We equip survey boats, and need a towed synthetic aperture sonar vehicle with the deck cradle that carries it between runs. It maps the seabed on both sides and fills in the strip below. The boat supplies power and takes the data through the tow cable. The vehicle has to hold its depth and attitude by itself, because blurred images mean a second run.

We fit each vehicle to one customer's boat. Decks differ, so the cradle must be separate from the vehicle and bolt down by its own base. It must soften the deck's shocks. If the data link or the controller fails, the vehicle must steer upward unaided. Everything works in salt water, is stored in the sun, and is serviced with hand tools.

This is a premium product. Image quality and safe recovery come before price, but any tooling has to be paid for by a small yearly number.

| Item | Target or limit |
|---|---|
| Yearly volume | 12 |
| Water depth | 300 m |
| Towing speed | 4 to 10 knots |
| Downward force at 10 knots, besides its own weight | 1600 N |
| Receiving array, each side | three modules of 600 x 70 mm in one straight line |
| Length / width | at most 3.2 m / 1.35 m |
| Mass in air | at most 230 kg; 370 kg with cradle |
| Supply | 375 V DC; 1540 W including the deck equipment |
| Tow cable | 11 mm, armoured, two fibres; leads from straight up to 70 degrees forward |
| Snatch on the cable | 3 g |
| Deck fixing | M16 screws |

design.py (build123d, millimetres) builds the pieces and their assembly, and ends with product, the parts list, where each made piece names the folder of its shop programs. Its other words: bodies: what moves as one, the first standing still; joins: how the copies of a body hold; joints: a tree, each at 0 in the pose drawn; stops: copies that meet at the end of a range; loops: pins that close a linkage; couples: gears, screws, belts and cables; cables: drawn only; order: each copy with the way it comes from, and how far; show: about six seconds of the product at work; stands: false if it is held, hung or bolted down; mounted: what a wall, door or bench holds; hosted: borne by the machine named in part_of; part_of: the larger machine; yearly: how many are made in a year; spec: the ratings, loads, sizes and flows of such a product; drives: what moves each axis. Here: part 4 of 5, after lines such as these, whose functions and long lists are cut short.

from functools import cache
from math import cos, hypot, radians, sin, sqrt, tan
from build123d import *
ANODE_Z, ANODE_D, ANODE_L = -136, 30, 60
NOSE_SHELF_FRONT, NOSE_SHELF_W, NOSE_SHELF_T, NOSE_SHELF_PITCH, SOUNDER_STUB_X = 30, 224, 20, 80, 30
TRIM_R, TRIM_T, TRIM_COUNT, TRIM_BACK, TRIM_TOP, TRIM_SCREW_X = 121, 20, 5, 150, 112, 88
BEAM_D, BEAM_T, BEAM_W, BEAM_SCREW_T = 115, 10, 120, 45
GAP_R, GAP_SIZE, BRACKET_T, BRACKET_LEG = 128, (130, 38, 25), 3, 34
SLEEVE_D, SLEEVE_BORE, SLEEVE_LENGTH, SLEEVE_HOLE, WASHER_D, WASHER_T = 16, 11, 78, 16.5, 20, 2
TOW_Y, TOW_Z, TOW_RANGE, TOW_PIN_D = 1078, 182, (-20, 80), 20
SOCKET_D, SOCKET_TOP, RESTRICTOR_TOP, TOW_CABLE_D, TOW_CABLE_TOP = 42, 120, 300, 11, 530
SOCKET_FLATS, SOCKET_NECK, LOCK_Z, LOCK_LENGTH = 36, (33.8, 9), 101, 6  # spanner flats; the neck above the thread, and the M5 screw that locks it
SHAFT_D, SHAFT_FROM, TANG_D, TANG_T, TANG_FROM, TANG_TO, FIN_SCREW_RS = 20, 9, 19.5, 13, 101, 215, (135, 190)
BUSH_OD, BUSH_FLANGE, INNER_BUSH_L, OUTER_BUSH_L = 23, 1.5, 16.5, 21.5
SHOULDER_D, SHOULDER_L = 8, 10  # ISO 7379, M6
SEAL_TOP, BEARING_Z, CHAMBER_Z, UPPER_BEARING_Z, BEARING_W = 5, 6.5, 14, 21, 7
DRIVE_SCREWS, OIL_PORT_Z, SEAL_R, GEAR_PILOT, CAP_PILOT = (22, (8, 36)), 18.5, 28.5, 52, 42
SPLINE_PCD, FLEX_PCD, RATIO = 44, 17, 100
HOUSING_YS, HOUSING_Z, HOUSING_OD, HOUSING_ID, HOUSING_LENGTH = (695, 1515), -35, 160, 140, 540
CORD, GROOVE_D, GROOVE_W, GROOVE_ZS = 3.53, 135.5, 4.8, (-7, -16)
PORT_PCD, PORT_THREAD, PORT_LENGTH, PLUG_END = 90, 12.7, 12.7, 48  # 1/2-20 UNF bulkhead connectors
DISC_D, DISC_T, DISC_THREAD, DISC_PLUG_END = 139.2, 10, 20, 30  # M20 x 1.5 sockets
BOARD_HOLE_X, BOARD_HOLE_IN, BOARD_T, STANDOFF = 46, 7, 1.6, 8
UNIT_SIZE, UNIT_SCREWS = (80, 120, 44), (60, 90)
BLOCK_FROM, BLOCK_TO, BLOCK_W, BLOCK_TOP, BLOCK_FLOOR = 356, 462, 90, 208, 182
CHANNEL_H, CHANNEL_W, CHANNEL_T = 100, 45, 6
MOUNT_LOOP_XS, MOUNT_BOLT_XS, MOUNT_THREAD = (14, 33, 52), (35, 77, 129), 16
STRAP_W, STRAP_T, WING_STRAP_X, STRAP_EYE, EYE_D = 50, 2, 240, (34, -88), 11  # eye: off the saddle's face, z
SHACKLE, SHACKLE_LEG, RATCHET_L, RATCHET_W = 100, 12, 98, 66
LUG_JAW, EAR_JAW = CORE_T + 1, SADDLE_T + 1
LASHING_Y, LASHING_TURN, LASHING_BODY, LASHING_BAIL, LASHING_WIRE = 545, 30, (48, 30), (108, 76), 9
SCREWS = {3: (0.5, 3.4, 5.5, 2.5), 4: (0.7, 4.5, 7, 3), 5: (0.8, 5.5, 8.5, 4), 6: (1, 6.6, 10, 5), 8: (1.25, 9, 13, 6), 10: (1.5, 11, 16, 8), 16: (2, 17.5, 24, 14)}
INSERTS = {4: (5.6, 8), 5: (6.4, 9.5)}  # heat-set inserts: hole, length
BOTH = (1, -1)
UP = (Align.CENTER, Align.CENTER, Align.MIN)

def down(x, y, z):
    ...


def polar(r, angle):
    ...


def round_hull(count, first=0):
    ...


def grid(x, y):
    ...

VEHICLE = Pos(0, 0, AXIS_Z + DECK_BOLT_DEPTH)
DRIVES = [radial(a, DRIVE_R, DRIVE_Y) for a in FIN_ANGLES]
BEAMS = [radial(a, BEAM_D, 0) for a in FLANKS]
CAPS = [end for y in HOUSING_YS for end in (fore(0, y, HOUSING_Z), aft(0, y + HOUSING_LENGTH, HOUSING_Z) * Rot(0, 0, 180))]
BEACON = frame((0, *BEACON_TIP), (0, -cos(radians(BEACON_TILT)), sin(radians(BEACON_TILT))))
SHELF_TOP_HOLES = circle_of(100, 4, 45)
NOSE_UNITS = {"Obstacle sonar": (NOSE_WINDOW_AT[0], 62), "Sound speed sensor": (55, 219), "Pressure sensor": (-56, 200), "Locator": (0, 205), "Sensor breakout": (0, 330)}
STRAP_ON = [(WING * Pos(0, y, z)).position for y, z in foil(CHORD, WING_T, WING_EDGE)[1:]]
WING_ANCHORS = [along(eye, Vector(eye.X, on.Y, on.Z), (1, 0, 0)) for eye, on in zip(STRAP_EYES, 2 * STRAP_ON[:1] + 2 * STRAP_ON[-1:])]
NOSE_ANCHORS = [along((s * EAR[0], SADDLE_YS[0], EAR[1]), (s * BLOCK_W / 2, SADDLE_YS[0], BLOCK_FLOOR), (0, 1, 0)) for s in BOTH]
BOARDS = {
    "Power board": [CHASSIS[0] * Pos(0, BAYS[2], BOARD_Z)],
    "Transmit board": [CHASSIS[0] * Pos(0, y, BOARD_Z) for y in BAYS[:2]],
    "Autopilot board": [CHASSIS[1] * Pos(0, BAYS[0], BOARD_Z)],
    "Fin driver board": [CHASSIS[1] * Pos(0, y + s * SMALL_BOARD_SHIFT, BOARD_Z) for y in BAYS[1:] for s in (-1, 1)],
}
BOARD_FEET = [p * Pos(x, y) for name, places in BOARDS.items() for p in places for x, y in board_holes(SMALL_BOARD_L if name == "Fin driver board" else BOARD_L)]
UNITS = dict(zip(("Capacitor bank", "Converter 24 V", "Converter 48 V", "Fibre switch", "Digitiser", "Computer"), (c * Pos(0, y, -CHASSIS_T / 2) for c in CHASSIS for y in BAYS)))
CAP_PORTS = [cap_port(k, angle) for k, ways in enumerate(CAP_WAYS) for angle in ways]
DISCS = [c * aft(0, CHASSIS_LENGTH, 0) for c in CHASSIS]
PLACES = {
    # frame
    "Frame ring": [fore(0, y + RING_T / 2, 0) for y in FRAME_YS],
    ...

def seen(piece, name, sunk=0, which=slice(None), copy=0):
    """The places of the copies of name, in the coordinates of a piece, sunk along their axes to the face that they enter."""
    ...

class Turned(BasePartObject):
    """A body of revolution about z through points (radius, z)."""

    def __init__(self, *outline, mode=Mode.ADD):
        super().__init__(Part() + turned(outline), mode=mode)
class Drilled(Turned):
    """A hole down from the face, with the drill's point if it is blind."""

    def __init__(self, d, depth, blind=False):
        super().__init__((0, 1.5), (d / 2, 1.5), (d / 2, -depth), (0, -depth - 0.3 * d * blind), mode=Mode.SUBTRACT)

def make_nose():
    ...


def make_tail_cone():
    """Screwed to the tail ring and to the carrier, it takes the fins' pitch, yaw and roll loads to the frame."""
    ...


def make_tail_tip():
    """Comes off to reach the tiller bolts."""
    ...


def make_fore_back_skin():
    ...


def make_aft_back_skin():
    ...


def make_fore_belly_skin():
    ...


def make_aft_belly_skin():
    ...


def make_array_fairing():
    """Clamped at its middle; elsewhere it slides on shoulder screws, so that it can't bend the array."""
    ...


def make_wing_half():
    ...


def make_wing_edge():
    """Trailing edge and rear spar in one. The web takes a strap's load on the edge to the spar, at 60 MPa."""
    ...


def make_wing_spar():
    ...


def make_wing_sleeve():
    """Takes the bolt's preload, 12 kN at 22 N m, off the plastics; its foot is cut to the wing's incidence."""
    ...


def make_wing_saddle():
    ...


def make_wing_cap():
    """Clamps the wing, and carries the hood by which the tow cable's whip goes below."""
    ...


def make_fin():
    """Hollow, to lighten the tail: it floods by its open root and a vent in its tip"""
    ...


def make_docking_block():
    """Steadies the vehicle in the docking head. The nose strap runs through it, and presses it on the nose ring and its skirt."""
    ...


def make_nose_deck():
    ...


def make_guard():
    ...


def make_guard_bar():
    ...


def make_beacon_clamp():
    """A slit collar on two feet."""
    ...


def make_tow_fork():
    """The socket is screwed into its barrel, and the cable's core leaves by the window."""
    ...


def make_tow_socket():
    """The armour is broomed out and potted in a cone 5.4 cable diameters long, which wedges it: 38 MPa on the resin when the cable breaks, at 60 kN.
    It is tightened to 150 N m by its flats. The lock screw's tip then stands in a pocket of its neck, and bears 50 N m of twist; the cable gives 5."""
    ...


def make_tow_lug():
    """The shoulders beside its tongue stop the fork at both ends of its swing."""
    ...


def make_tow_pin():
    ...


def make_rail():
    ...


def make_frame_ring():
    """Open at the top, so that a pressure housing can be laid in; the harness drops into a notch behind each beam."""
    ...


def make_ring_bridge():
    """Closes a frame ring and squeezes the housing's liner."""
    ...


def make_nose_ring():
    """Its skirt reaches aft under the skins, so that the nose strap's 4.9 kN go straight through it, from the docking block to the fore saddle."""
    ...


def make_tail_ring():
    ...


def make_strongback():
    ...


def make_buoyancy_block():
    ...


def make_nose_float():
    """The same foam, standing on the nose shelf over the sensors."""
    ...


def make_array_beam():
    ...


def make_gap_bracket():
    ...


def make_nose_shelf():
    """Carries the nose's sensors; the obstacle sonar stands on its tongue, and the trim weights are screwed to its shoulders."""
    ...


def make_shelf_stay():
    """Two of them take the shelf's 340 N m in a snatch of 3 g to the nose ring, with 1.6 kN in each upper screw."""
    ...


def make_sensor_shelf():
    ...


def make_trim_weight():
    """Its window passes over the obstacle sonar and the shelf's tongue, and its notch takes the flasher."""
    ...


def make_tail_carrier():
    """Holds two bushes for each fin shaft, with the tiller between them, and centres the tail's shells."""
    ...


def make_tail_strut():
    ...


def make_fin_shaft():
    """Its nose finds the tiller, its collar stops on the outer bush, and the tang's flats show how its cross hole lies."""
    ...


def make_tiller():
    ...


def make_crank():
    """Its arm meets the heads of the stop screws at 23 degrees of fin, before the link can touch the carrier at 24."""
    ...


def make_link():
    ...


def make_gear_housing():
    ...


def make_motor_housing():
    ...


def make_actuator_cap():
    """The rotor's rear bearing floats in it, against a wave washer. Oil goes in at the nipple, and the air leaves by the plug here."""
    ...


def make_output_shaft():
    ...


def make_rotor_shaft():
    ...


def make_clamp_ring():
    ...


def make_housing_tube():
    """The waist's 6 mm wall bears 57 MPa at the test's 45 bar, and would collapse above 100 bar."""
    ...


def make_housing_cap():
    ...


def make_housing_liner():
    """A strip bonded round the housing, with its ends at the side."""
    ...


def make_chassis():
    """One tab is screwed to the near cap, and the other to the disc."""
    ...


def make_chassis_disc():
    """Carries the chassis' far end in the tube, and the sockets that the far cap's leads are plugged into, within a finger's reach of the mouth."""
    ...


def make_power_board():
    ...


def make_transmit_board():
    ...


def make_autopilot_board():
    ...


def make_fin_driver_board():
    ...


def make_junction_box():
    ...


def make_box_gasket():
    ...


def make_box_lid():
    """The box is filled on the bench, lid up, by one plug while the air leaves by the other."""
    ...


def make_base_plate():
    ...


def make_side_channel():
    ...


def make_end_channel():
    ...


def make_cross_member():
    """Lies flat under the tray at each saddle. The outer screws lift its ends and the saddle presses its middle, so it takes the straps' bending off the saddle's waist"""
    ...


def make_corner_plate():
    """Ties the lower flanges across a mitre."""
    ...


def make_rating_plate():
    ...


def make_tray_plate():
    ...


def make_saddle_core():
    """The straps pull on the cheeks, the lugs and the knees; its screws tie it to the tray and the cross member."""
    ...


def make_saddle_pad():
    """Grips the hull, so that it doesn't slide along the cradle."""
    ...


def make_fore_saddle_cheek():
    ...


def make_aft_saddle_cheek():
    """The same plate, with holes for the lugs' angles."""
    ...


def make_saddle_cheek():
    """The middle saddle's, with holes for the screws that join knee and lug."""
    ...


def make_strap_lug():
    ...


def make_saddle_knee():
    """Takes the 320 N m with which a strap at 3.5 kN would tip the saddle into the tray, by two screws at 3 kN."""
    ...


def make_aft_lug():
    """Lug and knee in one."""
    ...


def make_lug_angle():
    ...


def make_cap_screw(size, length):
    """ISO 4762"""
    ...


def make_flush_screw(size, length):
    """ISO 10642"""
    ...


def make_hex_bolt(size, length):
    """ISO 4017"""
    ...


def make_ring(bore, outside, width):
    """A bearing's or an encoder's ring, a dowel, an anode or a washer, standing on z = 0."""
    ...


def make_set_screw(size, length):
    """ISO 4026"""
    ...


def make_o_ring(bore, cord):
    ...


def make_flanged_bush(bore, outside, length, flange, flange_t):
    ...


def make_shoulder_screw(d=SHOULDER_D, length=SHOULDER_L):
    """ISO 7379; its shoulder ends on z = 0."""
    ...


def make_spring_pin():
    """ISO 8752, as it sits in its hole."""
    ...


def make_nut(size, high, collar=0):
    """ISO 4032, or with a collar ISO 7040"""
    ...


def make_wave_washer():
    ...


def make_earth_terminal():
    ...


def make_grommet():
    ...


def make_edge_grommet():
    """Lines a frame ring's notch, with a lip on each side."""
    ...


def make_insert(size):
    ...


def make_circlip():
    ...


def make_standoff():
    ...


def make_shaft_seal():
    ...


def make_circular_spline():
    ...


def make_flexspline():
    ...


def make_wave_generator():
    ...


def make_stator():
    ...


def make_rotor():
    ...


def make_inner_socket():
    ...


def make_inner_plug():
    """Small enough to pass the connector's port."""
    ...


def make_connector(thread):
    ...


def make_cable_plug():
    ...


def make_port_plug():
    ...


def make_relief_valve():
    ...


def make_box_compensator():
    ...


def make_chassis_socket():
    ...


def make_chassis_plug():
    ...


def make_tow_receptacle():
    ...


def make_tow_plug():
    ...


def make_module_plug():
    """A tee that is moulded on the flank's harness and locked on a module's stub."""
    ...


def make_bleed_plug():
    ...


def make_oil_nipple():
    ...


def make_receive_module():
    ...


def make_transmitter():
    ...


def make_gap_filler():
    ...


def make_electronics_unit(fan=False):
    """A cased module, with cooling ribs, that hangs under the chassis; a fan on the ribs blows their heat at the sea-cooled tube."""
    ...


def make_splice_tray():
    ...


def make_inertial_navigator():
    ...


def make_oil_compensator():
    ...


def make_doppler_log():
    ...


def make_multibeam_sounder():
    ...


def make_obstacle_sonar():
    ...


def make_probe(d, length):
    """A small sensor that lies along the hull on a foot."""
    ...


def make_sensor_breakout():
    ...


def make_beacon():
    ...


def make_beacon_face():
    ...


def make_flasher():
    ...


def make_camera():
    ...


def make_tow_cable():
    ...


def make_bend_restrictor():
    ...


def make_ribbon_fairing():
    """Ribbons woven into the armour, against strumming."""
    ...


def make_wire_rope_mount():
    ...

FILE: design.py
def make_lashing_ring():
    """A swivel ring for the tray's handling lines."""
    d, high = LASHING_BODY
    with BuildPart() as ring:
        with BuildSketch(Plane.XY.offset(high / 2 + 2), mode=Mode.PRIVATE) as bail:
            with Locations((d / 2 - 6 + LASHING_BAIL[0] / 2, 0)):
                SlotOverall(*LASHING_BAIL)
        path = bail.sketch.wire()
        with BuildSketch(Plane(path @ 0, z_dir=path % 0)):
            Circle(LASHING_WIRE)
        sweep(path=path)
        Turned((0, 0), (d / 2 - 2, 0), (d / 2 - 2, 4), (d / 2, 4), (d / 2, high - 3), (d / 2 - 3, high), (0, high))
        Hole(5.5)
    return ring.part


def make_shackle(jaw):
    inner, half = jaw / 2, jaw / 2 + SHACKLE_LEG
    with BuildPart() as shackle:
        with BuildSketch(Plane.XZ):
            Polygon((-half, -14), (half, -14), (half, 45), (37, SHACKLE - 18), (37, SHACKLE), (-37, SHACKLE), (-37, SHACKLE - 18), (-half, 45), align=None)
            Polygon((-inner, -14), (inner, -14), (inner, 48), (26, SHACKLE - 16), (26, SHACKLE - 10), (-26, SHACKLE - 10), (-26, SHACKLE - 16), (-inner, 48), align=None, mode=Mode.SUBTRACT)
        extrude(amount=9, both=True)
        with Locations(Pos(half, 0, 0) * Rot(0, 90, 0)):
            Drilled(10, 2 * half)
            Drilled(EYE_D, half)
    return shackle.part


def make_wing_strap():
    front, back = (WING_ANCHORS[0] * Pos(0, 0, SHACKLE)).position, (WING_ANCHORS[2] * Pos(0, 0, RATCHET_L - 5)).position
    with BuildPart() as strap:
        with BuildSketch(Plane.YZ):
            with BuildLine():
                over = [Spline(*((p.Y - lift * (k < 4), p.Z + lift) for k, p in enumerate(STRAP_ON))) for lift in (0.1, STRAP_T)]
                Polyline(over[0] @ 0, (front.Y, front.Z), (front.Y - STRAP_T, front.Z + 0.5), over[1] @ 0)
                Polyline(over[0] @ 1, (back.Y, back.Z), (back.Y + STRAP_T * 0.6, back.Z + STRAP_T * 0.8), over[1] @ 1)
            make_face()
        extrude(amount=STRAP_W / 2, both=True)
    return strap.part


def make_nose_strap():
    """From the shackle on the fore saddle's port ear, through the docking block, to the ratchet on its starboard ear."""
    ends = [(p * Pos(0, 0, length)).position for p, length in zip(NOSE_ANCHORS, (SHACKLE, RATCHET_L - 5))]
    under = [(ends[0].X, ends[0].Z), (BLOCK_W / 2, BLOCK_FLOOR), (-BLOCK_W / 2, BLOCK_FLOOR), (ends[1].X, ends[1].Z)]
    lifts = [polar(STRAP_T, angle) for angle in (45, 70, 110, 135)]
    with BuildPart() as strap:
        with BuildSketch(Plane.XZ):
            Polygon(*((x + dx, z + dz) for (x, z), (dx, dz) in zip(under, lifts)), *reversed(under), align=None)
        extrude(amount=STRAP_W / 2, both=True)
    return strap.part


def make_ratchet(jaw):
    """The webbing lies on y = 0; the drum is at z = 0, and the handle is shut. Two bosses centre it on its anchor."""
    half, bolt = RATCHET_W / 2, -RATCHET_L
    with BuildPart() as ratchet:
        with BuildSketch(Plane.YZ):
            with Locations((STRAP_T + 14, 0)):
                Circle(25)
            Polygon((-6, 0), (-11, bolt), (10, -112), (16, -150), (34, -150), (41, 0), align=None)
            for y, z, length in ((26, -52, 22), (10, -42, 26)):  # the pawls slide in these
                with Locations((y, z)):
                    SlotOverall(length, 4, rotation=90, mode=Mode.SUBTRACT)
        extrude(amount=half, both=True)
        Box(STRAP_W + 4, 120, 400, mode=Mode.SUBTRACT)
        with Locations(*(Pos(0, 0, bolt) * Rot(0, 90 * s, 0) * Pos(0, 0, jaw / 2) for s in BOTH)):
            Cylinder(12, half - jaw / 2, align=UP)
            Hole(EYE_D / 2)
        for y, z, size in ((27, -142, (8, 16)), (31, -78, (2, 26)), (14, -52, (2, 30))):  # grip, release and pawl
            with Locations((0, y, z)):
                Box(STRAP_W + 6, *size)
        with BuildSketch(*(Plane.YZ.offset(x) for x in (half, -half - 2))):
            with Locations((STRAP_T + 14, 0)):
                Polygon(*(polar(r, a) for a in round_hull(11) for r in (18, 22)), align=None)  # ratchet wheels
        extrude(amount=2)
        for y, z, r in ((14, 0, 14), (20, -68, 3)):
            with Locations((0, STRAP_T + y, z)):
                Cylinder(r, RATCHET_W + 6, rotation=(0, 90, 0))
    return ratchet.part

# Screws: standard, size, length. All are A4 stainless but the reducer's, which are class 12.9 and lie in oil.
FASTENERS = {
    "Rail screw": ("ISO10642", 8, 30),
    "End ring screw": ("ISO10642", 8, 60),
    "Bridge screw": ("ISO4762", 8, 40),
    "Strongback screw": ("ISO10642", 10, 30),
    "Anode screw": ("ISO4762", 6, 70),
    "Foam screw": ("ISO4762", 6, 35),
    "Skin screw": ("ISO10642", 5, 16),
    "Nose screw": ("ISO10642", 5, 16),
    "Tail screw": ("ISO10642", 5, 16),
    "Carrier screw": ("ISO10642", 5, 16),
    "Tip screw": ("ISO10642", 5, 16),
    "Module screw": ("ISO4762", 5, 20),
    "Beam screw": ("ISO10642", 6, 20),
    "Fairing screw": ("ISO4762", 5, 25),
    "Bracket screw": ("ISO4762", 5, 12),
    "Gap filler screw": ("ISO4762", 5, 12),
    "Wing bolt": ("ISO4017", 10, 90),
    "Lug screw": ("ISO4762", 10, 35),
    "Fin screw": ("ISO10642", 4, 16),
    "Stop screw": ("ISO4762", 6, 10),
    "Earth screw": ("ISO4762", 5, 10),
    "Strut screw": ("ISO4762", 8, 30),
    "Tie screw": ("ISO10642", 4, 50),
    "Actuator screw": ("ISO4762", 5, 25),
    "Flexspline screw": ("ISO4762", 3, 10),
    "Spline screw": ("ISO4762", 3, 12),
    "Cap screw": ("ISO4762", 4, 25),
    "Chassis screw": ("ISO4762", 5, 12),
    "Disc screw": ("ISO4762", 5, 12),
    "Board screw": ("ISO4762", 3, 6),
    "Unit screw": ("ISO4762", 3, 10),
    "Lid screw": ("ISO4762", 4, 20),
    "Splice tray screw": ("ISO4762", 4, 16),
    "Box screw": ("ISO10642", 5, 30),
    "Shelf screw": ("ISO10642", 6, 30),
    "Upper unit screw": ("ISO10642", 6, 20),
    "Trim screw": ("ISO4762", 10, 120),
    "Stay screw": ("ISO10642", 8, 35),
    "Float screw": ("ISO4762", 6, 90),
    "Nose shelf screw": ("ISO10642", 8, 30),
    "Log screw": ("ISO4762", 6, 16),
    "Nose unit screw": ("ISO10642", 5, 25),
    "Sounder screw": ("ISO4762", 6, 30),
    "Deck screw": ("ISO4762", 5, 16),
    "Clamp foot screw": ("ISO4762", 4, 12),
    "Clamp screw": ("ISO4762", 4, 16),
    "Block screw": ("ISO10642", 6, 35),
    "Deck bolt": ("ISO4017", 16, 40),
    "Mount foot bolt": ("ISO4017", 8, 40),
    "Mount bolt": ("ISO4017", 8, 20),
    "Tray screw": ("ISO10642", 6, 20),
    "Corner bolt": ("ISO4017", 8, 16),
    "Plate screw": ("ISO4762", 3, 6),
    "Pad screw": ("ISO10642", 4, 16),
    "Cheek screw": ("ISO10642", 6, 20),
    "Saddle screw": ("ISO4762", 8, 35),
    "Knee screw": ("ISO4762", 8, 30),
    "Anchor screw": ("ISO4762", 8, 80),
    "Angle screw": ("ISO10642", 6, 45),
    "Angle lug screw": ("ISO4762", 6, 12),
    "Shackle bolt": ("ISO4017", 10, 45),
    "Ear bolt": ("ISO4017", 10, 60),
    "Ratchet bolt": ("ISO4017", 10, 80),
    "Lashing bolt": ("ISO4017", 10, 55),
}


@cache
def make_screw(standard, size, length):
    return {"ISO4762": make_cap_screw, "ISO10642": make_flush_screw, "ISO4017": make_hex_bolt}[standard](size, length)


def copies(name, piece=None):
    piece = piece or make_screw(*FASTENERS[name])
    return [VEHICLE * place * piece for place in PLACES[name]]


if __name__ == "__main__":
    assembly = Compound(children=[
        *copies("Frame ring", make_frame_ring()),  # Frame ring
        *copies("Ring bridge", make_ring_bridge()),  # Ring bridge
        *copies("Rail", make_rail()),  # Rail
        *copies("Nose ring", make_nose_ring()),  # Nose ring
        *copies("Tail ring", make_tail_ring()),  # Tail ring
        *copies("Strongback", make_strongback()),  # Strongback
        *copies("Rail screw"),  # Rail screw
        *copies("End ring screw"),  # End ring screw
        *copies("Bridge screw"),  # Bridge screw
        *copies("Strongback screw"),  # Strongback screw
        *copies("Edge grommet", make_edge_grommet()),  # Edge grommet
        *copies("Grommet", make_grommet()),  # Grommet
        *copies("Anode", make_ring(6.6, ANODE_D, ANODE_L)),  # Anode
        *copies("Anode screw"),  # Anode screw
        *copies("Buoyancy block", make_buoyancy_block()),  # Buoyancy block
        *copies("Foam screw"),  # Foam screw
        *copies("Nose", make_nose()),  # Nose
        *copies("Tail cone", make_tail_cone()),  # Tail cone
        *copies("Tail tip", make_tail_tip()),  # Tail tip
        *copies("Fore back skin", make_fore_back_skin()),  # Fore back skin
        *copies("Aft back skin", make_aft_back_skin()),  # Aft back skin
        *copies("Fore belly skin", make_fore_belly_skin()),  # Fore belly skin
        *copies("Aft belly skin", make_aft_belly_skin()),  # Aft belly skin
        *copies("Skin screw"),  # Skin screw
        *copies("Nose screw"),  # Nose screw
        *copies("Tail screw"),  # Tail screw
        *copies("Carrier screw"),  # Carrier screw
        *copies("Tip screw"),  # Tip screw
        *copies("Array beam", make_array_beam()),  # Array beam
        *copies("Array fairing", make_array_fairing()),  # Array fairing
        *copies("Receive module", make_receive_module()),  # Receive module
        *copies("Transmitter", make_transmitter()),  # Transmitter
        *copies("Module plug", make_module_plug()),  # Module plug
        *copies("Module dowel", make_ring(0, 6, 16)),  # Module dowel
        *copies("Module screw"),  # Module screw
        *copies("Beam screw"),  # Beam screw
        *copies("Fairing screw"),  # Fairing screw
        *copies("Slide screw", make_shoulder_screw(6, 16)),  # Slide screw
        *copies("Gap bracket", make_gap_bracket()),  # Gap bracket
        *copies("Gap filler", make_gap_filler()),  # Gap filler
        *copies("Bracket screw"),  # Bracket screw
        *copies("Gap filler screw"),  # Gap filler screw
        *copies("Wing half", make_wing_half()),  # Wing half
        *copies("Wing spar", make_wing_spar()),  # Wing spar
        *copies("Wing edge", make_wing_edge()),  # Wing edge
        *copies("Wing saddle", make_wing_saddle()),  # Wing saddle
        *copies("Wing cap", make_wing_cap()),  # Wing cap
        *copies("Wing sleeve", make_wing_sleeve()),  # Wing sleeve
        *copies("Wing washer", make_ring(10.5, WASHER_D, WASHER_T)),  # Wing washer
        *copies("Wing bolt"),  # Wing bolt
        *copies("Tow lug", make_tow_lug()),  # Tow lug
        *copies("Lug screw"),  # Lug screw
        *copies("Tow bush", make_flanged_bush(TOW_PIN_D, BUSH_OD, 9.5, 30, BUSH_FLANGE)),  # Tow bush
        *copies("Tow fork", make_tow_fork()),  # Tow fork
        *copies("Tow socket", make_tow_socket()),  # Tow socket
        *copies("Socket lock screw", make_set_screw(5, LOCK_LENGTH)),  # Socket lock screw
        *copies("Tow pin", make_tow_pin()),  # Tow pin
        *copies("Tow pin circlip", make_circlip()),  # Tow pin circlip
        *copies("Tow pin set screw", make_set_screw(5, 10)),  # Tow pin set screw
        *copies("Tow cable", make_tow_cable()),  # Tow cable
        *copies("Bend restrictor", make_bend_restrictor()),  # Bend restrictor
        *copies("Ribbon fairing", make_ribbon_fairing()),  # Ribbon fairing
        *copies("Tow receptacle", make_tow_receptacle()),  # Tow receptacle
        *copies("Tow plug", make_tow_plug()),  # Tow plug
        *copies("Fin", make_fin()),  # Fin
        *copies("Fin shaft", make_fin_shaft()),  # Fin shaft
        *copies("Fin screw"),  # Fin screw
        *copies("Inner fin bush", make_flanged_bush(SHAFT_D, BUSH_OD, INNER_BUSH_L, 30, BUSH_FLANGE)),  # Inner fin bush
        *copies("Outer fin bush", make_flanged_bush(SHAFT_D, BUSH_OD, OUTER_BUSH_L, 30, BUSH_FLANGE)),  # Outer fin bush
        *copies("Tiller", make_tiller()),  # Tiller
        *copies("Tiller bolt", make_shoulder_screw()),  # Tiller bolt
        *copies("Link", make_link()),  # Link
        *copies("Link bush", make_flanged_bush(SHOULDER_D, 10, 9.5, 15, 1)),  # Link bush
        *copies("Link pin", make_shoulder_screw()),  # Link pin
        *copies("Tail carrier", make_tail_carrier()),  # Tail carrier
        *copies("Tail strut", make_tail_strut()),  # Tail strut
        *copies("Strut screw"),  # Strut screw
        *copies("Gear housing", make_gear_housing()),  # Gear housing
        *copies("Motor housing", make_motor_housing()),  # Motor housing
        *copies("Actuator cap", make_actuator_cap()),  # Actuator cap
        *copies("Actuator O-ring", make_o_ring(2 * SEAL_R - 1.5, 1.5)),  # Actuator O-ring
        *copies("Tie screw"),  # Tie screw
        *copies("Actuator screw"),  # Actuator screw
        *copies("Shaft seal", make_shaft_seal()),  # Shaft seal
        *copies("Output bearing outer", make_ring(19.7, 28, BEARING_W)),  # Output bearing outer
        *copies("Output bearing inner", make_ring(15, 19.2, BEARING_W)),  # Output bearing inner
        *copies("Flange bearing outer", make_ring(29.3, 37, BEARING_W)),  # Flange bearing outer
        *copies("Flange bearing inner", make_ring(25, 28.8, BEARING_W)),  # Flange bearing inner
        *copies("Output shaft", make_output_shaft()),  # Output shaft
        *copies("Encoder reader", make_ring(22, 34.9, 3)),  # Encoder reader
        *copies("Encoder ring", make_ring(25, 32, 3)),  # Encoder ring
        *copies("Flexspline", make_flexspline()),  # Flexspline
        *copies("Circular spline", make_circular_spline()),  # Circular spline
        *copies("Wave generator", make_wave_generator()),  # Wave generator
        *copies("Clamp ring", make_clamp_ring()),  # Clamp ring
        *copies("Flexspline screw"),  # Flexspline screw
        *copies("Spline screw"),  # Spline screw
        *copies("Hub set screw", make_set_screw(3, 4)),  # Hub set screw
        *copies("Rotor shaft", make_rotor_shaft()),  # Rotor shaft
        *copies("Rotor bearing outer", make_ring(11, 16, 5)),  # Rotor bearing outer
        *copies("Rotor bearing inner", make_ring(8, 10.6, 5)),  # Rotor bearing inner
        *copies("Wave washer", make_wave_washer()),  # Wave washer
        *copies("Stator", make_stator()),  # Stator
        *copies("Rotor", make_rotor()),  # Rotor
        *copies("Inner socket", make_inner_socket()),  # Inner socket
        *copies("Inner plug", make_inner_plug()),  # Inner plug
        *copies("Crank", make_crank()),  # Crank
        *copies("Crank pin", make_spring_pin()),  # Crank pin
        *copies("Stop screw"),  # Stop screw
        *copies("Oil nipple", make_oil_nipple()),  # Oil nipple
        *copies("Bleed plug", make_bleed_plug()),  # Bleed plug
        *copies("Housing tube", make_housing_tube()),  # Housing tube
        *copies("Housing liner", make_housing_liner()),  # Housing liner
        *copies("Housing cap", make_housing_cap()),  # Housing cap
        *copies("Cap O-ring", make_o_ring(GROOVE_D, CORD)),  # Cap O-ring
        *copies("Cap screw"),  # Cap screw
        *copies("Cap connector", make_connector(22)),  # Cap connector
        *copies("Connector", make_connector(PORT_LENGTH)),  # Connector
        *copies("Cable plug", make_cable_plug()),  # Cable plug
        *copies("Relief valve", make_relief_valve()),  # Relief valve
        *copies("Port plug", make_port_plug()),  # Port plug
        *copies("Chassis", make_chassis()),  # Chassis
        *copies("Chassis screw"),  # Chassis screw
        *copies("Chassis disc", make_chassis_disc()),  # Chassis disc
        *copies("Disc screw"),  # Disc screw
        *copies("Chassis socket", make_chassis_socket()),  # Chassis socket
        *copies("Chassis plug", make_chassis_plug()),  # Chassis plug
        *copies("Earth terminal", make_earth_terminal()),  # Earth terminal
        *copies("Earth screw"),  # Earth screw
        *copies("Earth nut", make_nut(5, 4.7)),  # Earth nut
        *copies("Power board", make_power_board()),  # Power board
        *copies("Transmit board", make_transmit_board()),  # Transmit board
        *copies("Autopilot board", make_autopilot_board()),  # Autopilot board
        *copies("Fin driver board", make_fin_driver_board()),  # Fin driver board
        *copies("Standoff", make_standoff()),  # Standoff
        *copies("Board screw"),  # Board screw
        *copies("Capacitor bank", make_electronics_unit()),  # Capacitor bank
        *copies("Converter 24 V", make_electronics_unit(fan=True)),  # Converter 24 V
        *copies("Converter 48 V", make_electronics_unit(fan=True)),  # Converter 48 V
        *copies("Fibre switch", make_electronics_unit()),  # Fibre switch
        *copies("Digitiser", make_electronics_unit(fan=True)),  # Digitiser
        *copies("Computer", make_electronics_unit(fan=True)),  # Computer
        *copies("Unit screw"),  # Unit screw
        *copies("Junction box", make_junction_box()),  # Junction box
        *copies("Splice tray", make_splice_tray()),  # Splice tray
        *copies("Splice tray screw"),  # Splice tray screw
        *copies("Box gasket", make_box_gasket()),  # Box gasket
        *copies("Box lid", make_box_lid()),  # Box lid
        *copies("Box compensator", make_box_compensator()),  # Box compensator
        *copies("Lid screw"),  # Lid screw
        *copies("Box screw"),  # Box screw
        *copies("Nose shelf", make_nose_shelf()),  # Nose shelf
        *copies("Sensor shelf", make_sensor_shelf()),  # Sensor shelf
        *copies("Nose shelf screw"),  # Nose shelf screw
        *copies("Shelf screw"),  # Shelf screw
        *copies("Inertial navigator", make_inertial_navigator()),  # Inertial navigator
        *copies("Oil compensator", make_oil_compensator()),  # Oil compensator
        *copies("Upper unit screw"),  # Upper unit screw
        *copies("Trim weight", make_trim_weight()),  # Trim weight
        *copies("Trim screw"),  # Trim screw
        *copies("Shelf stay", make_shelf_stay()),  # Shelf stay
        *copies("Stay screw"),  # Stay screw
        *copies("Nose float", make_nose_float()),  # Nose float
        *copies("Float screw"),  # Float screw
        *copies("Doppler log", make_doppler_log()),  # Doppler log
        *copies("Log screw"),  # Log screw
        *copies("Obstacle sonar", make_obstacle_sonar()),  # Obstacle sonar
        *copies("Sound speed sensor", make_probe(40, 130)),  # Sound speed sensor
        *copies("Pressure sensor", make_probe(30, 80)),  # Pressure sensor
        *copies("Locator", make_probe(33, 100)),  # Locator
        *copies("Sensor breakout", make_sensor_breakout()),  # Sensor breakout
        *copies("Nose unit screw"),  # Nose unit screw
        *copies("Multibeam sounder", make_multibeam_sounder()),  # Multibeam sounder
        *copies("Sounder screw"),  # Sounder screw
        *copies("Nose deck", make_nose_deck()),  # Nose deck
        *copies("Deck screw"),  # Deck screw
        *copies("Deck insert", make_insert(5)),  # Deck insert
        *copies("Guard", make_guard()),  # Guard
        *copies("Guard bar", make_guard_bar()),  # Guard bar
        *copies("Beacon", make_beacon()),  # Beacon
        *copies("Beacon face", make_beacon_face()),  # Beacon face
        *copies("Beacon clamp", make_beacon_clamp()),  # Beacon clamp
        *copies("Clamp foot screw"),  # Clamp foot screw
        *copies("Clamp screw"),  # Clamp screw
        *copies("Clamp insert", make_insert(4)),  # Clamp insert
        *copies("Flasher", make_flasher()),  # Flasher
        *copies("Docking block", make_docking_block()),  # Docking block
        *copies("Block screw"),  # Block screw
        *copies("Camera", make_camera()),  # Camera
        *copies("Base plate", make_base_plate()),  # Base plate
        *copies("Deck bolt"),  # Deck bolt
        *copies("Base screw", make_flush_screw(16, 40)),  # Base screw
        *copies("Wire rope mount", make_wire_rope_mount()),  # Wire rope mount
        *copies("Mount foot bolt"),  # Mount foot bolt
        *copies("Mount bolt"),  # Mount bolt
        *copies("Side channel", make_side_channel()),  # Side channel
        *copies("End channel", make_end_channel()),  # End channel
        *copies("Tray plate", make_tray_plate()),  # Tray plate
        *copies("Tray screw"),  # Tray screw
        *copies("Tray nut", make_nut(6, 5.2, 1.8)),  # Tray nut
        *copies("Corner plate", make_corner_plate()),  # Corner plate
        *copies("Corner bolt"),  # Corner bolt
        *copies("Rating plate", make_rating_plate()),  # Rating plate
        *copies("Plate screw"),  # Plate screw
        *copies("Saddle core", make_saddle_core()),  # Saddle core
        *copies("Saddle pad", make_saddle_pad()),  # Saddle pad
        *copies("Pad screw"),  # Pad screw
        *copies("Fore saddle cheek", make_fore_saddle_cheek()),  # Fore saddle cheek
        *copies("Saddle cheek", make_saddle_cheek()),  # Saddle cheek
        *copies("Aft saddle cheek", make_aft_saddle_cheek()),  # Aft saddle cheek
        *copies("Cheek screw"),  # Cheek screw
        *copies("Cross member", make_cross_member()),  # Cross member
        *copies("Saddle screw"),  # Saddle screw
        *copies("Strap lug", make_strap_lug()),  # Strap lug
        *copies("Saddle knee", make_saddle_knee()),  # Saddle knee
        *copies("Aft lug", make_aft_lug()),  # Aft lug
        *copies("Knee screw"),  # Knee screw
        *copies("Lug angle", make_lug_angle()),  # Lug angle
        *copies("Angle screw"),  # Angle screw
        *copies("Angle nut", make_nut(6, 5.2, 1.8)),  # Angle nut
        *copies("Angle lug screw"),  # Angle lug screw
        *copies("Lashing ring", make_lashing_ring()),  # Lashing ring
        *copies("Lashing bolt"),  # Lashing bolt
        *copies("Lashing nut", make_nut(10, 8.4, 3)),  # Lashing nut
        *copies("Anchor screw"),  # Anchor screw
        *copies("Shackle", make_shackle(LUG_JAW)),  # Shackle
        *copies("Shackle bolt"),  # Shackle bolt
        *copies("Ear shackle", make_shackle(EAR_JAW)),  # Ear shackle
        *copies("Ear bolt"),  # Ear bolt
        *copies("Wing strap", make_wing_strap()),  # Wing strap
        *copies("Nose strap", make_nose_strap()),  # Nose strap
        *copies("Ratchet", make_ratchet(LUG_JAW)),  # Ratchet
        *copies("Nose ratchet", make_ratchet(EAR_JAW)),  # Nose ratchet
        *copies("Ratchet bolt"),  # Ratchet bolt
        *copies("Ratchet nut", make_nut(10, 8.4, 3)),  # Ratchet nut
    ])


# Made pieces: material, finish. The large stainless plates in the flooded hull are painted, to spare the anodes.
MADE = {
    "Frame ring": ("aluminium 6061-T6", "grey anodised aluminium"),
    "Ring bridge": ("aluminium 6061-T6", "grey anodised aluminium"),
    "Rail": ("aluminium 6063-T6", "grey anodised aluminium"),
    "Nose ring": ("aluminium 6061-T6", "aluminium"),
    "Tail ring": ("aluminium 6061-T6", "aluminium"),
    "Strongback": ("aluminium 6061-T6", "grey anodised aluminium"),
    "Buoyancy block": ("foam", "#e0d6b8 plastic"),
    "Nose": ("PA12", "#f2cb12 paint"),
    "Tail cone": ("PA12", "#f2cb12 paint"),
    "Tail tip": ("PA12", "#f2cb12 paint"),
    "Fore back skin": ("ABS", "#f2cb12 paint"),
    "Aft back skin": ("ABS", "#f2cb12 paint"),
    "Fore belly skin": ("ABS", "#f2cb12 paint"),
    "Aft belly skin": ("ABS", "#f2cb12 paint"),
    "Array beam": ("aluminium 6061-T6", "grey anodised aluminium"),
    "Array fairing": ("HDPE", "#1f2124 plastic"),
    "Gap bracket": ("stainless steel 316", "stainless steel"),
    "Wing half": ("ABS", "black paint"),
    "Wing spar": ("aluminium 6061-T6", "grey anodised aluminium"),
    "Wing sleeve": ("stainless steel 316", "stainless steel"),
    "Wing saddle": ("PA12", "black paint"),
    "Wing cap": ("PA12", "black paint"),
    "Tow lug": ("stainless steel 316", "stainless steel"),
    "Tow fork": ("stainless steel 316", "stainless steel"),
    "Tow pin": ("stainless steel 316", "stainless steel"),
    "Fin": ("PA12", "black paint"),
    "Fin shaft": ("stainless steel 316", "stainless steel"),
    "Tiller": ("stainless steel 316", "stainless steel"),
    "Link": ("aluminium 6061-T6", "grey anodised aluminium"),
    "Tail carrier": ("aluminium 6061-T6", "grey anodised aluminium"),
    "Tail strut": ("aluminium 6061-T6", "grey anodised aluminium"),
    "Gear housing": ("aluminium 6061-T6", "black anodised aluminium"),
    "Motor housing": ("aluminium 6061-T6", "black anodised aluminium"),
    "Actuator cap": ("aluminium 6061-T6", "black anodised aluminium"),
    "Output shaft": ("stainless steel 316", "stainless steel"),
    "Rotor shaft": ("stainless steel 303", "stainless steel"),
    "Clamp ring": ("stainless steel 316", "stainless steel"),
    "Crank": ("stainless steel 316", "stainless steel"),
    "Housing tube": ("aluminium 6061-T6", "black anodised aluminium"),
    "Housing cap": ("aluminium 6061-T6", "black anodised aluminium"),
    "Housing liner": ("rubber EPDM", "black rubber"),
    "Chassis": ("aluminium 5052-H32", "aluminium"),
    "Power board": ("FR4", "green"),
    "Transmit board": ("FR4", "green"),
    "Autopilot board": ("FR4", "green"),
    "Fin driver board": ("FR4", "green"),
    "Junction box": ("aluminium 6061-T6", "black anodised aluminium"),
    "Box gasket": ("rubber NBR", "black rubber"),
    "Box lid": ("aluminium 6061-T6", "grey anodised aluminium"),
    "Nose shelf": ("stainless steel 316", "grey paint"),
    "Sensor shelf": ("aluminium 6061-T6", "grey anodised aluminium"),
    "Trim weight": ("stainless steel 316", "grey paint"),
    "Nose deck": ("stainless steel 316", "stainless steel"),
    "Guard": ("stainless steel 316", "stainless steel"),
    "Guard bar": ("stainless steel 316", "stainless steel"),
    "Beacon clamp": ("PA12", "black plastic"),
    "Docking block": ("PA12", "#3c3f44 paint"),
    "Base plate": ("aluminium 6061-T6", "aluminium"),
    "Side channel": ("aluminium 6061-T6", "aluminium"),
    "End channel": ("aluminium 6061-T6", "aluminium"),
    "Tray plate": ("aluminium 6061-T6", "aluminium"),
    "Saddle core": ("acetal (POM)", "black plastic"),
    "Fore saddle cheek": ("aluminium 6061-T6", "aluminium"),
    "Saddle cheek": ("aluminium 6061-T6", "aluminium"),
    "Strap lug": ("aluminium 6061-T6", "black paint"),
    "Lug angle": ("aluminium 6061-T6", "aluminium"),
    "Saddle knee": ("aluminium 6061-T6", "aluminium"),
    "Aft lug": ("aluminium 6061-T6", "black paint"),
    "Aft saddle cheek": ("aluminium 6061-T6", "aluminium"),
    "Saddle pad": ("rubber EPDM", "black rubber"),
    "Corner plate": ("aluminium 6061-T6", "aluminium"),
    "Rating plate": ("stainless steel 316", "stainless steel"),
    "Wing edge": ("aluminium 6061-T6", "black paint"),
    "Tow socket": ("stainless steel 316", "stainless steel"),
    "Chassis disc": ("acetal (POM)", "white plastic"),
    "Shelf stay": ("aluminium 6061-T6", "grey anodised aluminium"),
    "Nose float": ("foam", "#e0d6b8 plastic"),
    "Cross member": ("aluminium 6061-T6", "aluminium"),
}


def female(places, d, depth, pitch=None):
    """Tapped holes of a bought unit, each going in from its place."""
    return [{"male": False, "d": d, "pitch": pitch or SCREWS[d][0], "from": list(p.position), "to": list((p * Pos(0, 0, -depth)).position)} for p in places]


def male(d, pitch, length, start=0):
    return [{"male": True, "d": d, "pitch": pitch, "from": [0, 0, start], "to": [0, 0, start - length]}]


def unit(what, material, finish, grams, threads=None):
    return {"bought": what, "material": material, "finish": finish, "grams": grams, **({"threads": threads} if threads else {})}


REDUCER = f"strain wave reducer, cup component set 14, {RATIO} to 1, 7.8 N m"
MOTOR = "frameless torque motor 40 x 8, bore 17, 0.1 N m, 24 V, Hall sensors"
ENCODER = "absolute magnetic ring encoder, bore 25, 17 bit, SSI on RS-422 pairs, 5 V"
WET_MATE = "wet-mate bulkhead connector 1/2-20 UNF, 600 V, 8 contacts of 10 A or 12 of 5 A, with its keyed locking plug"  # one name for the power, signal and fibre inserts
DISCONNECT = "in-line subsea connector, two fibres and three contacts of 600 V 10 A, keyed, with locking sleeve"
CHASSIS_CONNECTOR = "circular connector M20 x 1.5, 600 V, 8 contacts of 10 A or 12 of 5 A, with its keyed plug"
INNER_CONNECTOR = "latching wire-to-wire connector, 1.25 mm pitch, 10 crimp contacts of 2.8 A, keyed, in two codings"
# A row of elements 7 high is half a wave at 105 kHz, so it hears the gap filler's strip, 40 degrees under its own axis, within 3 dB.
RECEIVER = "dual-band sonar receive array module 600 x 70, 337 and 105 kHz, 32 channels in two rows 7 high, both bands digitised inside, 1 Gbit/s on one pair, clock and trigger inputs, 48 V 4 W, with its wet-mate plug"
TOW_CABLE = "armoured tow cable 11 mm, two fibres, 400 V 8 A, with potted end, bend restrictor and ribbon fairing"
STRAP = "ratchet strap of polyester webbing 50 mm, 2500 daN, with a bolted ratchet and an end shackle"
USBL = "acoustic positioning beacon 24 V 10 W"
STEEL, BLACK, RUBBER = "stainless steel", "black plastic", "black rubber"
FOOT = female([down(0, 18, 0), down(0, -18, 0)], 5, 11)
UNIT_HOLES = female([Pos(x, y) for x, y in grid(*UNIT_SCREWS)], 3, 9)
TOP_HOLES = female([down(x, y, 0) for x, y in SHELF_TOP_HOLES], 6, 11)
BOUGHT = {
    "Anode": unit("zinc rod anode 30 x 60, bored 6.6", "zinc", "zinc", 285),  # 760 Ah in all: two years at the 45 mA that the bare stainless draws
    "Receive module": unit(RECEIVER, "piezoceramic in polyurethane", "#232528 plastic", 3000, female(seen("Receive module", "Module screw", BEAM_T, slice(4)), 5, 13)),
    "Module plug": unit(RECEIVER, "polyurethane", BLACK, 9),
    "Transmitter": unit("sonar projector 337 kHz, 250 W in pulses, with matching transformer, 8 ohm", "piezoceramic in polyurethane", "#232528 plastic", 450, female(seen("Transmitter", "Module screw", BEAM_T, slice(12, 14)), 5, 13)),
    "Gap filler": unit("sonar projector 105 kHz, 250 W in pulses, with matching transformer, 8 ohm", "piezoceramic in polyurethane", BLACK, 400, female(seen("Gap filler", "Gap filler screw", BRACKET_T, slice(2)), 5, 13)),
    "Wing washer": {"bought": "ISO7089 M10", "material": "stainless steel 316", "finish": STEEL},
    "Module dowel": {"bought": "ISO2338 6x16", "finish": STEEL},
    "Crank pin": unit("slotted spring pin ISO 8752 5 x 28, heavy duty, stainless", "stainless spring steel 301", STEEL, 2.7),
    **{name: {"bought": standard, "material": "stainless steel 316", "finish": STEEL} for name, standard in (
        ("Lashing nut", "ISO7040 M10"), ("Ratchet nut", "ISO7040 M10"), ("Tray nut", "ISO7040 M6"), ("Angle nut", "ISO7040 M6"), ("Earth nut", "ISO4032 M5"))},
    "Base screw": {**unit("countersunk socket screw M16 x 40, A4 stainless", "stainless steel 316", STEEL, 80, male(16, 2, 30, -10)), "hosted": True},
    "Slide screw": unit("shoulder screw 6 x 16, M5, ISO 7379, A4 stainless", "stainless steel 316", "blackened steel", 7, male(5, 0.8, 6.9, -2.6)),
    "Wave washer": {**unit("wave spring washer for bearing 625, 15.6 x 12.8 x 0.2, 20 N", "spring steel", "bright steel", 0.098), "flexible": True},
    "Earth terminal": unit("crimp ring terminal M5, toothed, bare, 1.5-2.5 mm2", "copper, tinned", "tin", 0.8),
    "Grommet": unit("grommet for a 34 mm hole in a 15 mm wall", "rubber EPDM", RUBBER, 10),
    "Edge grommet": unit("edge grommet strip for a 20 mm wall, cut to length", "rubber EPDM", RUBBER, 3),
    "Hub set screw": {"bought": "ISO4026 M3x4"},
    "Tow pin set screw": {"bought": "ISO4026 M5x10", "material": "stainless steel 316", "finish": STEEL},
    "Socket lock screw": {"bought": f"ISO4026 M5x{LOCK_LENGTH}", "material": "stainless steel 316", "finish": STEEL},
    "Tow bush": unit("flanged plain bush 20 x 23 x 9.5, flange 30, bronze lined with PTFE, 140 MPa", "phosphor bronze", "bronze", 12),
    "Inner fin bush": unit("flanged plain bush 20 x 23 x 16.5, flange 30, plastic", "acetal (POM)", "dark grey plastic", 3),
    "Outer fin bush": unit("flanged plain bush 20 x 23 x 21.5, flange 30, plastic", "acetal (POM)", "dark grey plastic", 4),
    "Link bush": unit("flanged plain bush 8 x 10 x 9.5, flange 15, plastic", "acetal (POM)", "dark grey plastic", 0.5),
    "Deck insert": unit("knurled heat-set insert M5 x 9.5", "stainless steel 303", STEEL, 1.3, female([Location()], 5, INSERTS[5][1])),
    "Clamp insert": unit("knurled heat-set insert M4 x 8", "stainless steel 303", STEEL, 0.9, female([Location()], 4, INSERTS[4][1])),
    **{name: unit("shoulder screw 8 x 10, M6, ISO 7379, A4 stainless", "stainless steel 316", STEEL, 11, male(6, 1, 8.4, -2.6)) for name in ("Link pin", "Tiller bolt")},
    "Tow pin circlip": {**unit("shaft circlip DIN 471 20 x 1.2, stainless", "stainless spring steel 301", STEEL, 1.3), "flexible": True},
    "Tow cable": unit(TOW_CABLE, "galvanised steel wire", "zinc steel", 300),
    "Bend restrictor": unit(TOW_CABLE, "TPU", RUBBER, 110),
    "Ribbon fairing": unit(TOW_CABLE, "TPU", RUBBER, 8),
    "Tow receptacle": unit(DISCONNECT, "polyurethane", RUBBER, 22),
    "Tow plug": unit(DISCONNECT, "polyurethane", RUBBER, 20),
    "Actuator O-ring": {"bought": "ORING 55.5x1.5", "material": "rubber NBR"},
    "Cap O-ring": {"bought": "ORING 132.94x3.53", "material": "rubber NBR"},  # AS568-252, stretched 2% in its groove
    "Shaft seal": unit("rotary shaft seal 15 x 24 x 5, type A, nbr, stainless spring", "rubber NBR", RUBBER, 3),
    "Output bearing outer": {"bought": "BEARING 6902"},
    "Output bearing inner": {"bought": "BEARING 6902"},
    "Flange bearing outer": {"bought": "BEARING 6805"},
    "Flange bearing inner": {"bought": "BEARING 6805"},
    "Rotor bearing outer": {"bought": "BEARING 688"},
    "Rotor bearing inner": {"bought": "BEARING 688"},
    "Encoder reader": unit(ENCODER, "FR4", "green", 4),
    "Encoder ring": unit(ENCODER, "stainless steel 430", "blackened steel", 9),
    "Circular spline": unit(REDUCER, "cast iron", "grey steel", 45),
    "Flexspline": unit(REDUCER, "alloy steel", "bright steel", 18),
    "Wave generator": unit(REDUCER, "bearing steel", "bright steel", 27, female([Pos(7.3, 0, 8) * Rot(0, 90, 0)], 3, 4.3)),
    "Stator": unit(MOTOR, "laminated silicon steel", "copper", 61),
    "Rotor": unit(MOTOR, "steel ring with neodymium magnets", "nickel", 22),
    "Inner socket": unit(INNER_CONNECTOR, "PA6", BLACK, 0.3),
    "Inner plug": unit(INNER_CONNECTOR, "PA6", BLACK, 0.3),
    "Oil nipple": unit("hose nipple M5 for 4 mm tube, with sealing ring and clamping sleeve", "stainless steel 316", STEEL, 3, male(5, 0.8, 6)),
    "Bleed plug": unit("screw plug M5 with sealing ring", "stainless steel 316", STEEL, 2, male(5, 0.8, 5)),
    "Port plug": unit("blanking and vacuum test plug 1/2-20 UNF with O-ring", "stainless steel 316", STEEL, 27, male(PORT_THREAD, 1.27, PORT_LENGTH)),
    "Relief valve": unit("subsea relief valve 1/2-20 UNF, opens at 0.5 bar from within, with hand release", "stainless steel 316", STEEL, 42, male(PORT_THREAD, 1.27, PORT_LENGTH)),
    "Box compensator": unit("spring-loaded oil compensator 0.04 l, 0.3 bar, 1/2-20 UNF", "acetal (POM)", BLACK, 90, male(PORT_THREAD, 1.27, PORT_LENGTH)),
    "Chassis socket": unit(CHASSIS_CONNECTOR, "PA6", BLACK, 12, male(DISC_THREAD, 1.5, DISC_T + 1)),
    "Chassis plug": unit(CHASSIS_CONNECTOR, "PA6", BLACK, 6),
    "Cap connector": unit(WET_MATE, "stainless steel 316", STEEL, 45, male(PORT_THREAD, 1.27, 22)),
    "Connector": unit(WET_MATE, "stainless steel 316", STEEL, 39, male(PORT_THREAD, 1.27, PORT_LENGTH)),
    "Cable plug": unit(WET_MATE, "acetal (POM)", "red plastic", 20),
    "Standoff": unit("hexagon standoff M3 x 8, male and female", "brass C360", "nickel", 1.8, male(3, 0.5, 6) + female([Pos(0, 0, STANDOFF)], 3, 6)),
    "Capacitor bank": unit("capacitor module 63 V 47 mF with bleed resistor", "aluminium", "blue paint", 600, UNIT_HOLES),
    "Converter 48 V": unit("isolated DC/DC converter 375 V to 48 V, 500 W, fused input, with fan", "aluminium", "aluminium", 750, UNIT_HOLES),
    "Converter 24 V": unit("isolated DC/DC converter 375 V to 24 V, 800 W, fused input, with fan", "aluminium", "aluminium", 750, UNIT_HOLES),
    "Fibre switch": unit("gigabit Ethernet switch with four copper and two single-mode fibre ports, 48 V 8 W", "aluminium", "grey paint", 450, UNIT_HOLES),
    "Digitiser": unit("digitiser hub for six dual-band array modules, 337 and 105 kHz, with ping trigger and 4 MHz clock of 1 ppm, 48 V 12 W, with fan", "aluminium", "aluminium", 600, UNIT_HOLES),
    "Computer": unit("embedded computer 48 V 35 W, with fan", "aluminium", "black anodised aluminium", 700, UNIT_HOLES),
    "Splice tray": unit("fibre splice tray with power terminals 600 V 15 A", "ABS", "blue plastic", 35),
    "Inertial navigator": unit("subsea inertial navigator 24 V 12 W", "titanium grade 2", "grey steel", 4200, TOP_HOLES),
    "Oil compensator": unit("spring-loaded oil compensator 0.2 l, 0.3 bar, with level sensor", "acetal (POM)", BLACK, 950, TOP_HOLES),
    "Doppler log": unit("Doppler velocity log 24 V 4 W", "acetal (POM)", BLACK, 1700),
    "Multibeam sounder": unit("multibeam echo sounder head 24 V 40 W", "aluminium and polyurethane", "#2a2422 plastic", 5500, female(seen("Multibeam sounder", "Sounder screw", NOSE_SHELF_T), 6, 16)),
    "Obstacle sonar": unit("forward-looking sonar 24 V 10 W", "aluminium and polyurethane", BLACK, 800, FOOT),
    "Sound speed sensor": unit("sound velocity sensor 24 V 0.5 W", "titanium grade 2", "grey steel", 500, FOOT),
    "Pressure sensor": unit("depth sensor 40 bar, 24 V 0.5 W", "titanium grade 2", "grey steel", 250, FOOT),
    "Locator": unit("underwater locator pinger 37.5 kHz with its own cell", "aluminium", "orange paint", 220, FOOT),
    "Sensor breakout": unit("potted subsea sensor hub 24 V 3 W: Ethernet switch and serial server for six instruments, with fused outlets", "polyurethane", BLACK, 360, FOOT),
    "Beacon": unit(USBL, "aluminium and polyurethane", "#2b2d30 plastic", 950),
    "Beacon face": unit(USBL, "polyurethane", "light grey plastic", 3),
    "Flasher": unit("recovery flasher with its own cell", "PC", "clear", 70, male(20, 1.5, 8)),
    "Camera": unit("action camera with its own cell, in a dive housing on a stick-on foot", "PC", "#55565a plastic", 190),
    "Wire rope mount": unit("wire rope isolator, 14 mm rope, six loops", "stainless steel 316", STEEL, 3400, female(seen("Wire rope mount", "Mount bolt", CHANNEL_T, slice(6)), 8, MOUNT_THREAD)),
    "Lashing ring": unit("swivel lashing ring for an M10 bolt, 500 daN", "stainless steel 316", STEEL, 950),
    **{name: unit(STRAP, "stainless steel 316", STEEL, 400, female([Pos(-jaw / 2, 0, 0) * Rot(0, 90, 0)], 10, SHACKLE_LEG)) for name, jaw in (("Shackle", LUG_JAW), ("Ear shackle", EAR_JAW))},
    **{name: unit(STRAP, "stainless steel 304", STEEL, 950) for name in ("Ratchet", "Nose ratchet")},
    "Wing strap": unit(STRAP, "fabric", "#8d8e90 fabric", 80),
    "Nose strap": unit(STRAP, "fabric", "#5d6068 fabric", 110),
}


def nth(name, *numbers):
    return [f"{name}-{n + 1}" for n in numbers or range(len(PLACES[name]))]


def share(name, k, of=4):
    """The indices of the copies that belong to the k-th of several like groups."""
    count = len(PLACES[name]) // of
    return range(k * count, (k + 1) * count)


def of_fin(k, *names):
    return [c for name in names for c in nth(name, *share(name, k))]


def near(name, place, reach=60):
    return [n for n, p in enumerate(PLACES[name]) if (p.position - place.position).length < reach]


def point(place, *shift):
    return list((VEHICLE * place * Pos(*shift or (0, 0, 0))).position)


def way(place, x=0, y=0, z=1):
    return [round(v, 6) for v in (place * Pos(x, y, z)).position - place.position]


# Order of assembly


def put(name, travel, which=None, toward=(0, 0, 1), world=False, alone=False):
    """Steps that bring copies in along their own z (or toward); those that come the same way share a step."""
    steps = {}
    for n in range(len(PLACES[name])) if which is None else which:
        direction = list(toward) if world else way(PLACES[name][n], *toward)
        steps.setdefault(n if alone else tuple(round(v, 3) + 0 for v in direction), {"put": [], "from": direction, "travel": travel})["put"] += nth(name, n)
    return list(steps.values())


def screw_in(name, which=None):
    return put(name, FASTENERS[name][2] + 2, which)


def group(name, steps, direction, travel):
    return [{"group": name, "steps": steps}, {"put": ["@" + name], "from": list(direction), "travel": travel}]


def first(name, n=0):
    return [{"put": nth(name, n)}]


def bearing(kind, n, travel):
    return [{"put": nth(kind + " bearing outer", n) + nth(kind + " bearing inner", n), "from": way(PLACES[kind + " bearing outer"][n]), "travel": travel}]


ABOVE, BELOW, AHEAD, ASTERN = (0, 0, 1), (0, 0, -1), (0, -1, 0), (0, 1, 0)


def actuator_steps(k):
    """The connector is screwed in while the housing is open and its two plugs turn freely with it; they are plugged in before the cap goes on."""
    own, out, inward = [k], way(DRIVES[k]), way(DRIVES[k], z=-1)
    screws = lambda name: screw_in(name, share(name, k))
    rotor = first("Rotor shaft", k) + put("Rotor", 25, own) + bearing("Rotor", 2 * k + 1, 8)
    motor = (first("Motor housing", k) + bearing("Rotor", 2 * k, 40) + put("Stator", 35, own) + put("Inner socket", 15, share("Inner socket", k)) + group(f"rotor {k + 1}", rotor, out, 55)
             + put("Wave generator", 14, own, BELOW) + put("Hub set screw", 30, own))
    link = first("Link", k) + put("Link bush", 10, share("Link bush", k))
    shaft = first("Output shaft", k) + put("Encoder ring", 40, own, BELOW)
    return (first("Gear housing", k) + bearing("Output", k, 60) + put("Encoder reader", 50, own) + group(f"output {k + 1}", shaft, out, 80) + bearing("Flange", k, 45)
            + put("Shaft seal", 25, own, BELOW) + screws("Stop screw") + put("Flexspline", 40, own) + put("Clamp ring", 35, own)
            + put("Flexspline screw", 40, share("Flexspline screw", k)) + put("Circular spline", 20, own) + put("Spline screw", 25, share("Spline screw", k))
            + put("Actuator O-ring", 5, [2 * k]) + group(f"motor {k + 1}", motor, out, 20) + put("Connector", 14, own) + put("Inner plug", 15, share("Inner plug", k))
            + put("Actuator O-ring", 5, [2 * k + 1]) + put("Wave washer", 10, own) + put("Actuator cap", 16, own) + screws("Tie screw") + put("Bleed plug", 7, own)
            + put("Cable plug", 20, [len(CAP_PORTS) + k]) + put("Oil nipple", 10, own) + put("Crank", 16, own, BELOW) + put("Crank pin", 60, own)
            + group(f"link {k + 1}", link, inward, 12) + put("Link pin", 24, [2 * k]) + put("Tiller", 10, own) + put("Link pin", 24, [2 * k + 1]))


def earth(which):
    return put("Earth terminal", 45, which) + put("Earth screw", 50, which)

def housing_steps(k):
    def cap_steps(c):
        steps = first("Housing cap", c) + put("Cap O-ring", 25, share("Cap O-ring", c), BELOW, alone=True) + earth(near("Earth terminal", CAPS[c]))
        return steps + [step for name in ("Relief valve", "Port plug", "Cap connector", "Cable plug") for step in put(name, 26, near(name, CAPS[c]))]

    feet, sockets = range(12) if k == 0 else range(12, len(BOARD_FEET)), near("Chassis socket", DISCS[k])
    chassis = cap_steps(2 * k) + put("Chassis", 25, [k], ASTERN) + sideways("Chassis screw", 35, -80, share("Chassis screw", k, 2))
    chassis += put("Chassis disc", 10, [k]) + sideways("Disc screw", 14, -80, share("Disc screw", k, 2)) + put("Chassis socket", 14, sockets) + (earth([1]) + put("Earth nut", 10) if k == 0 else [])
    for name in list(UNITS)[3 * k : 3 * k + 3]:
        chassis += put(name, 30, toward=BELOW)
    chassis += screw_in("Unit screw", share("Unit screw", k, 2)) + put("Standoff", 10, feet)
    for name in list(BOARDS)[2 * k : 2 * k + 2]:
        chassis += put(name, 20)
    chassis += screw_in("Board screw", feet)
    return (first("Housing tube", k) + put("Housing liner", 45, [2 * k]) + put("Housing liner", 45, [2 * k + 1], BELOW) + group(f"chassis {k + 1}", chassis, AHEAD, HOUSING_LENGTH)
            + put("Chassis plug", 80, sockets) + group(f"end cap {k + 1}", cap_steps(2 * k + 1), ASTERN, 30) + screw_in("Cap screw", share("Cap screw", k, 2)))


def array_steps(k):
    half = lambda name: share(name, k, 2)
    bracket = first("Gap bracket", k) + put("Gap filler", 30, [k]) + screw_in("Gap filler screw", half("Gap filler screw"))
    return (first("Array beam", k) + put("Module dowel", 16, half("Module dowel")) + put("Receive module", 30, half("Receive module"), alone=True) + put("Transmitter", 30, [k])
            + screw_in("Module screw", half("Module screw")) + put("Module plug", 20, half("Module plug"), BELOW)
            + group(f"gap filler {k + 1}", bracket, way(BEAMS[k], z=-1), 40) + screw_in("Bracket screw", half("Bracket screw")))


def saddle_steps(k):
    steps = first("Saddle core", k) + put("Saddle pad", 40, [k], ABOVE, True) + screw_in("Pad screw", share("Pad screw", k, 3))
    steps += put(("Fore saddle cheek", "Saddle cheek", "Aft saddle cheek")[k], 10) + screw_in("Cheek screw", share("Cheek screw", k, 3))
    if k:
        own = lambda name: share(name, k - 1, 2)
        lug, outward = ("Strap lug", AHEAD) if k == 1 else ("Aft lug", ASTERN)
        steps += put("Lug angle", 20, own("Lug angle"), outward, True) + screw_in("Angle screw", own("Angle screw")) + put("Angle nut", 12, own("Angle nut"))
        steps += put(lug, 60, toward=outward, world=True) + screw_in("Angle lug screw", own("Angle lug screw"))
    return steps + (put("Saddle knee", 20, toward=ASTERN, world=True) + screw_in("Anchor screw") if k == 1 else [])


def sideways(name, travel, side, which=None):
    """Screws and nuts that come in under a flange or behind a tab, from so far along their own y, and then along their axes."""
    steps = {}
    for n in which or range(len(PLACES[name])):
        path = [way(PLACES[name][n], z=travel), way(PLACES[name][n], 0, side, 0)]
        steps.setdefault(tuple(round(v) for v in path[1]), {"put": [], "path": path})["put"] += nth(name, n)
    return list(steps.values())


JUNCTION = (first("Junction box") + put("Splice tray", 45) + put("Splice tray screw", 50) + earth([2, 7]) + put("Connector", 14, [4, 5, 6]) + put("Cable plug", 20, [len(CAP_PORTS) + n for n in (4, 5, 6)])
            + put("Box compensator", 14) + put("Box gasket", 10) + put("Box lid", 10) + screw_in("Lid screw") + put("Bleed plug", 7, [4, 5]))
BACKBONE = (first("Strongback") + group("lug", first("Tow lug") + put("Tow bush", 22), ABOVE, 10) + screw_in("Lug screw") + group("junction box", JUNCTION, BELOW, 55) + screw_in("Box screw"))
NOSE_FRAME = (first("Nose ring") + put("Sensor shelf", 20, [0], ASTERN) + screw_in("Shelf screw", range(3)) + put("Nose shelf", 40, toward=AHEAD) + screw_in("Nose shelf screw")
              + put("Shelf stay", 100, toward=AHEAD, world=True) + screw_in("Stay screw")
              + [step for name in NOSE_UNITS for step in put(name, 40)] + screw_in("Nose unit screw") + put("Inertial navigator", 30, [0]) + screw_in("Upper unit screw", range(4))
              + put("Trim weight", TRIM_BACK, alone=True) + screw_in("Trim screw"))
CARRIER = (first("Tail carrier") + [{"put": nth(name, k), "path": [way(PLACES[name][k], z=lift), [0, -50, 0]]} for name, lift in (("Outer fin bush", 21), ("Inner fin bush", 16)) for k in range(4)]
           + put("Tail strut", 15, toward=BELOW))
TAIL = (first("Tail ring") + put("Grommet", 20) + put("Sensor shelf", 35, [1], ASTERN) + screw_in("Shelf screw", range(3, 6)) + [step for k in range(4) for step in group(f"actuator {k + 1}", actuator_steps(k), ASTERN, 20)]
        + screw_in("Actuator screw") + group("carrier", CARRIER, ASTERN, 360) + screw_in("Strut screw") + put("Oil compensator", 30) + screw_in("Upper unit screw", range(4, 8))
        + put("Doppler log", 30) + screw_in("Log screw"))
DECK = (first("Nose deck") + put("Guard", 20) + put("Guard bar", 30, toward=ABOVE, world=True) + put("Beacon clamp", 60, toward=BELOW) + put("Clamp insert", 10) + screw_in("Clamp foot screw") + put("Flasher", 75)
        + group("beacon", first("Beacon") + put("Beacon face", 5), way(BEACON), 210) + screw_in("Clamp screw"))
TERMINATION = first("Tow socket") + put("Tow cable", TOW_CABLE_TOP, toward=BELOW) + put("Bend restrictor", 420) + put("Ribbon fairing", 160)
FORK = first("Tow fork") + group("termination", TERMINATION, ABOVE, 30) + put("Socket lock screw", 10)
WING_STEPS = first("Wing half") + put("Wing spar", 15) + put("Wing edge", 15) + put("Wing half", 15, [1])
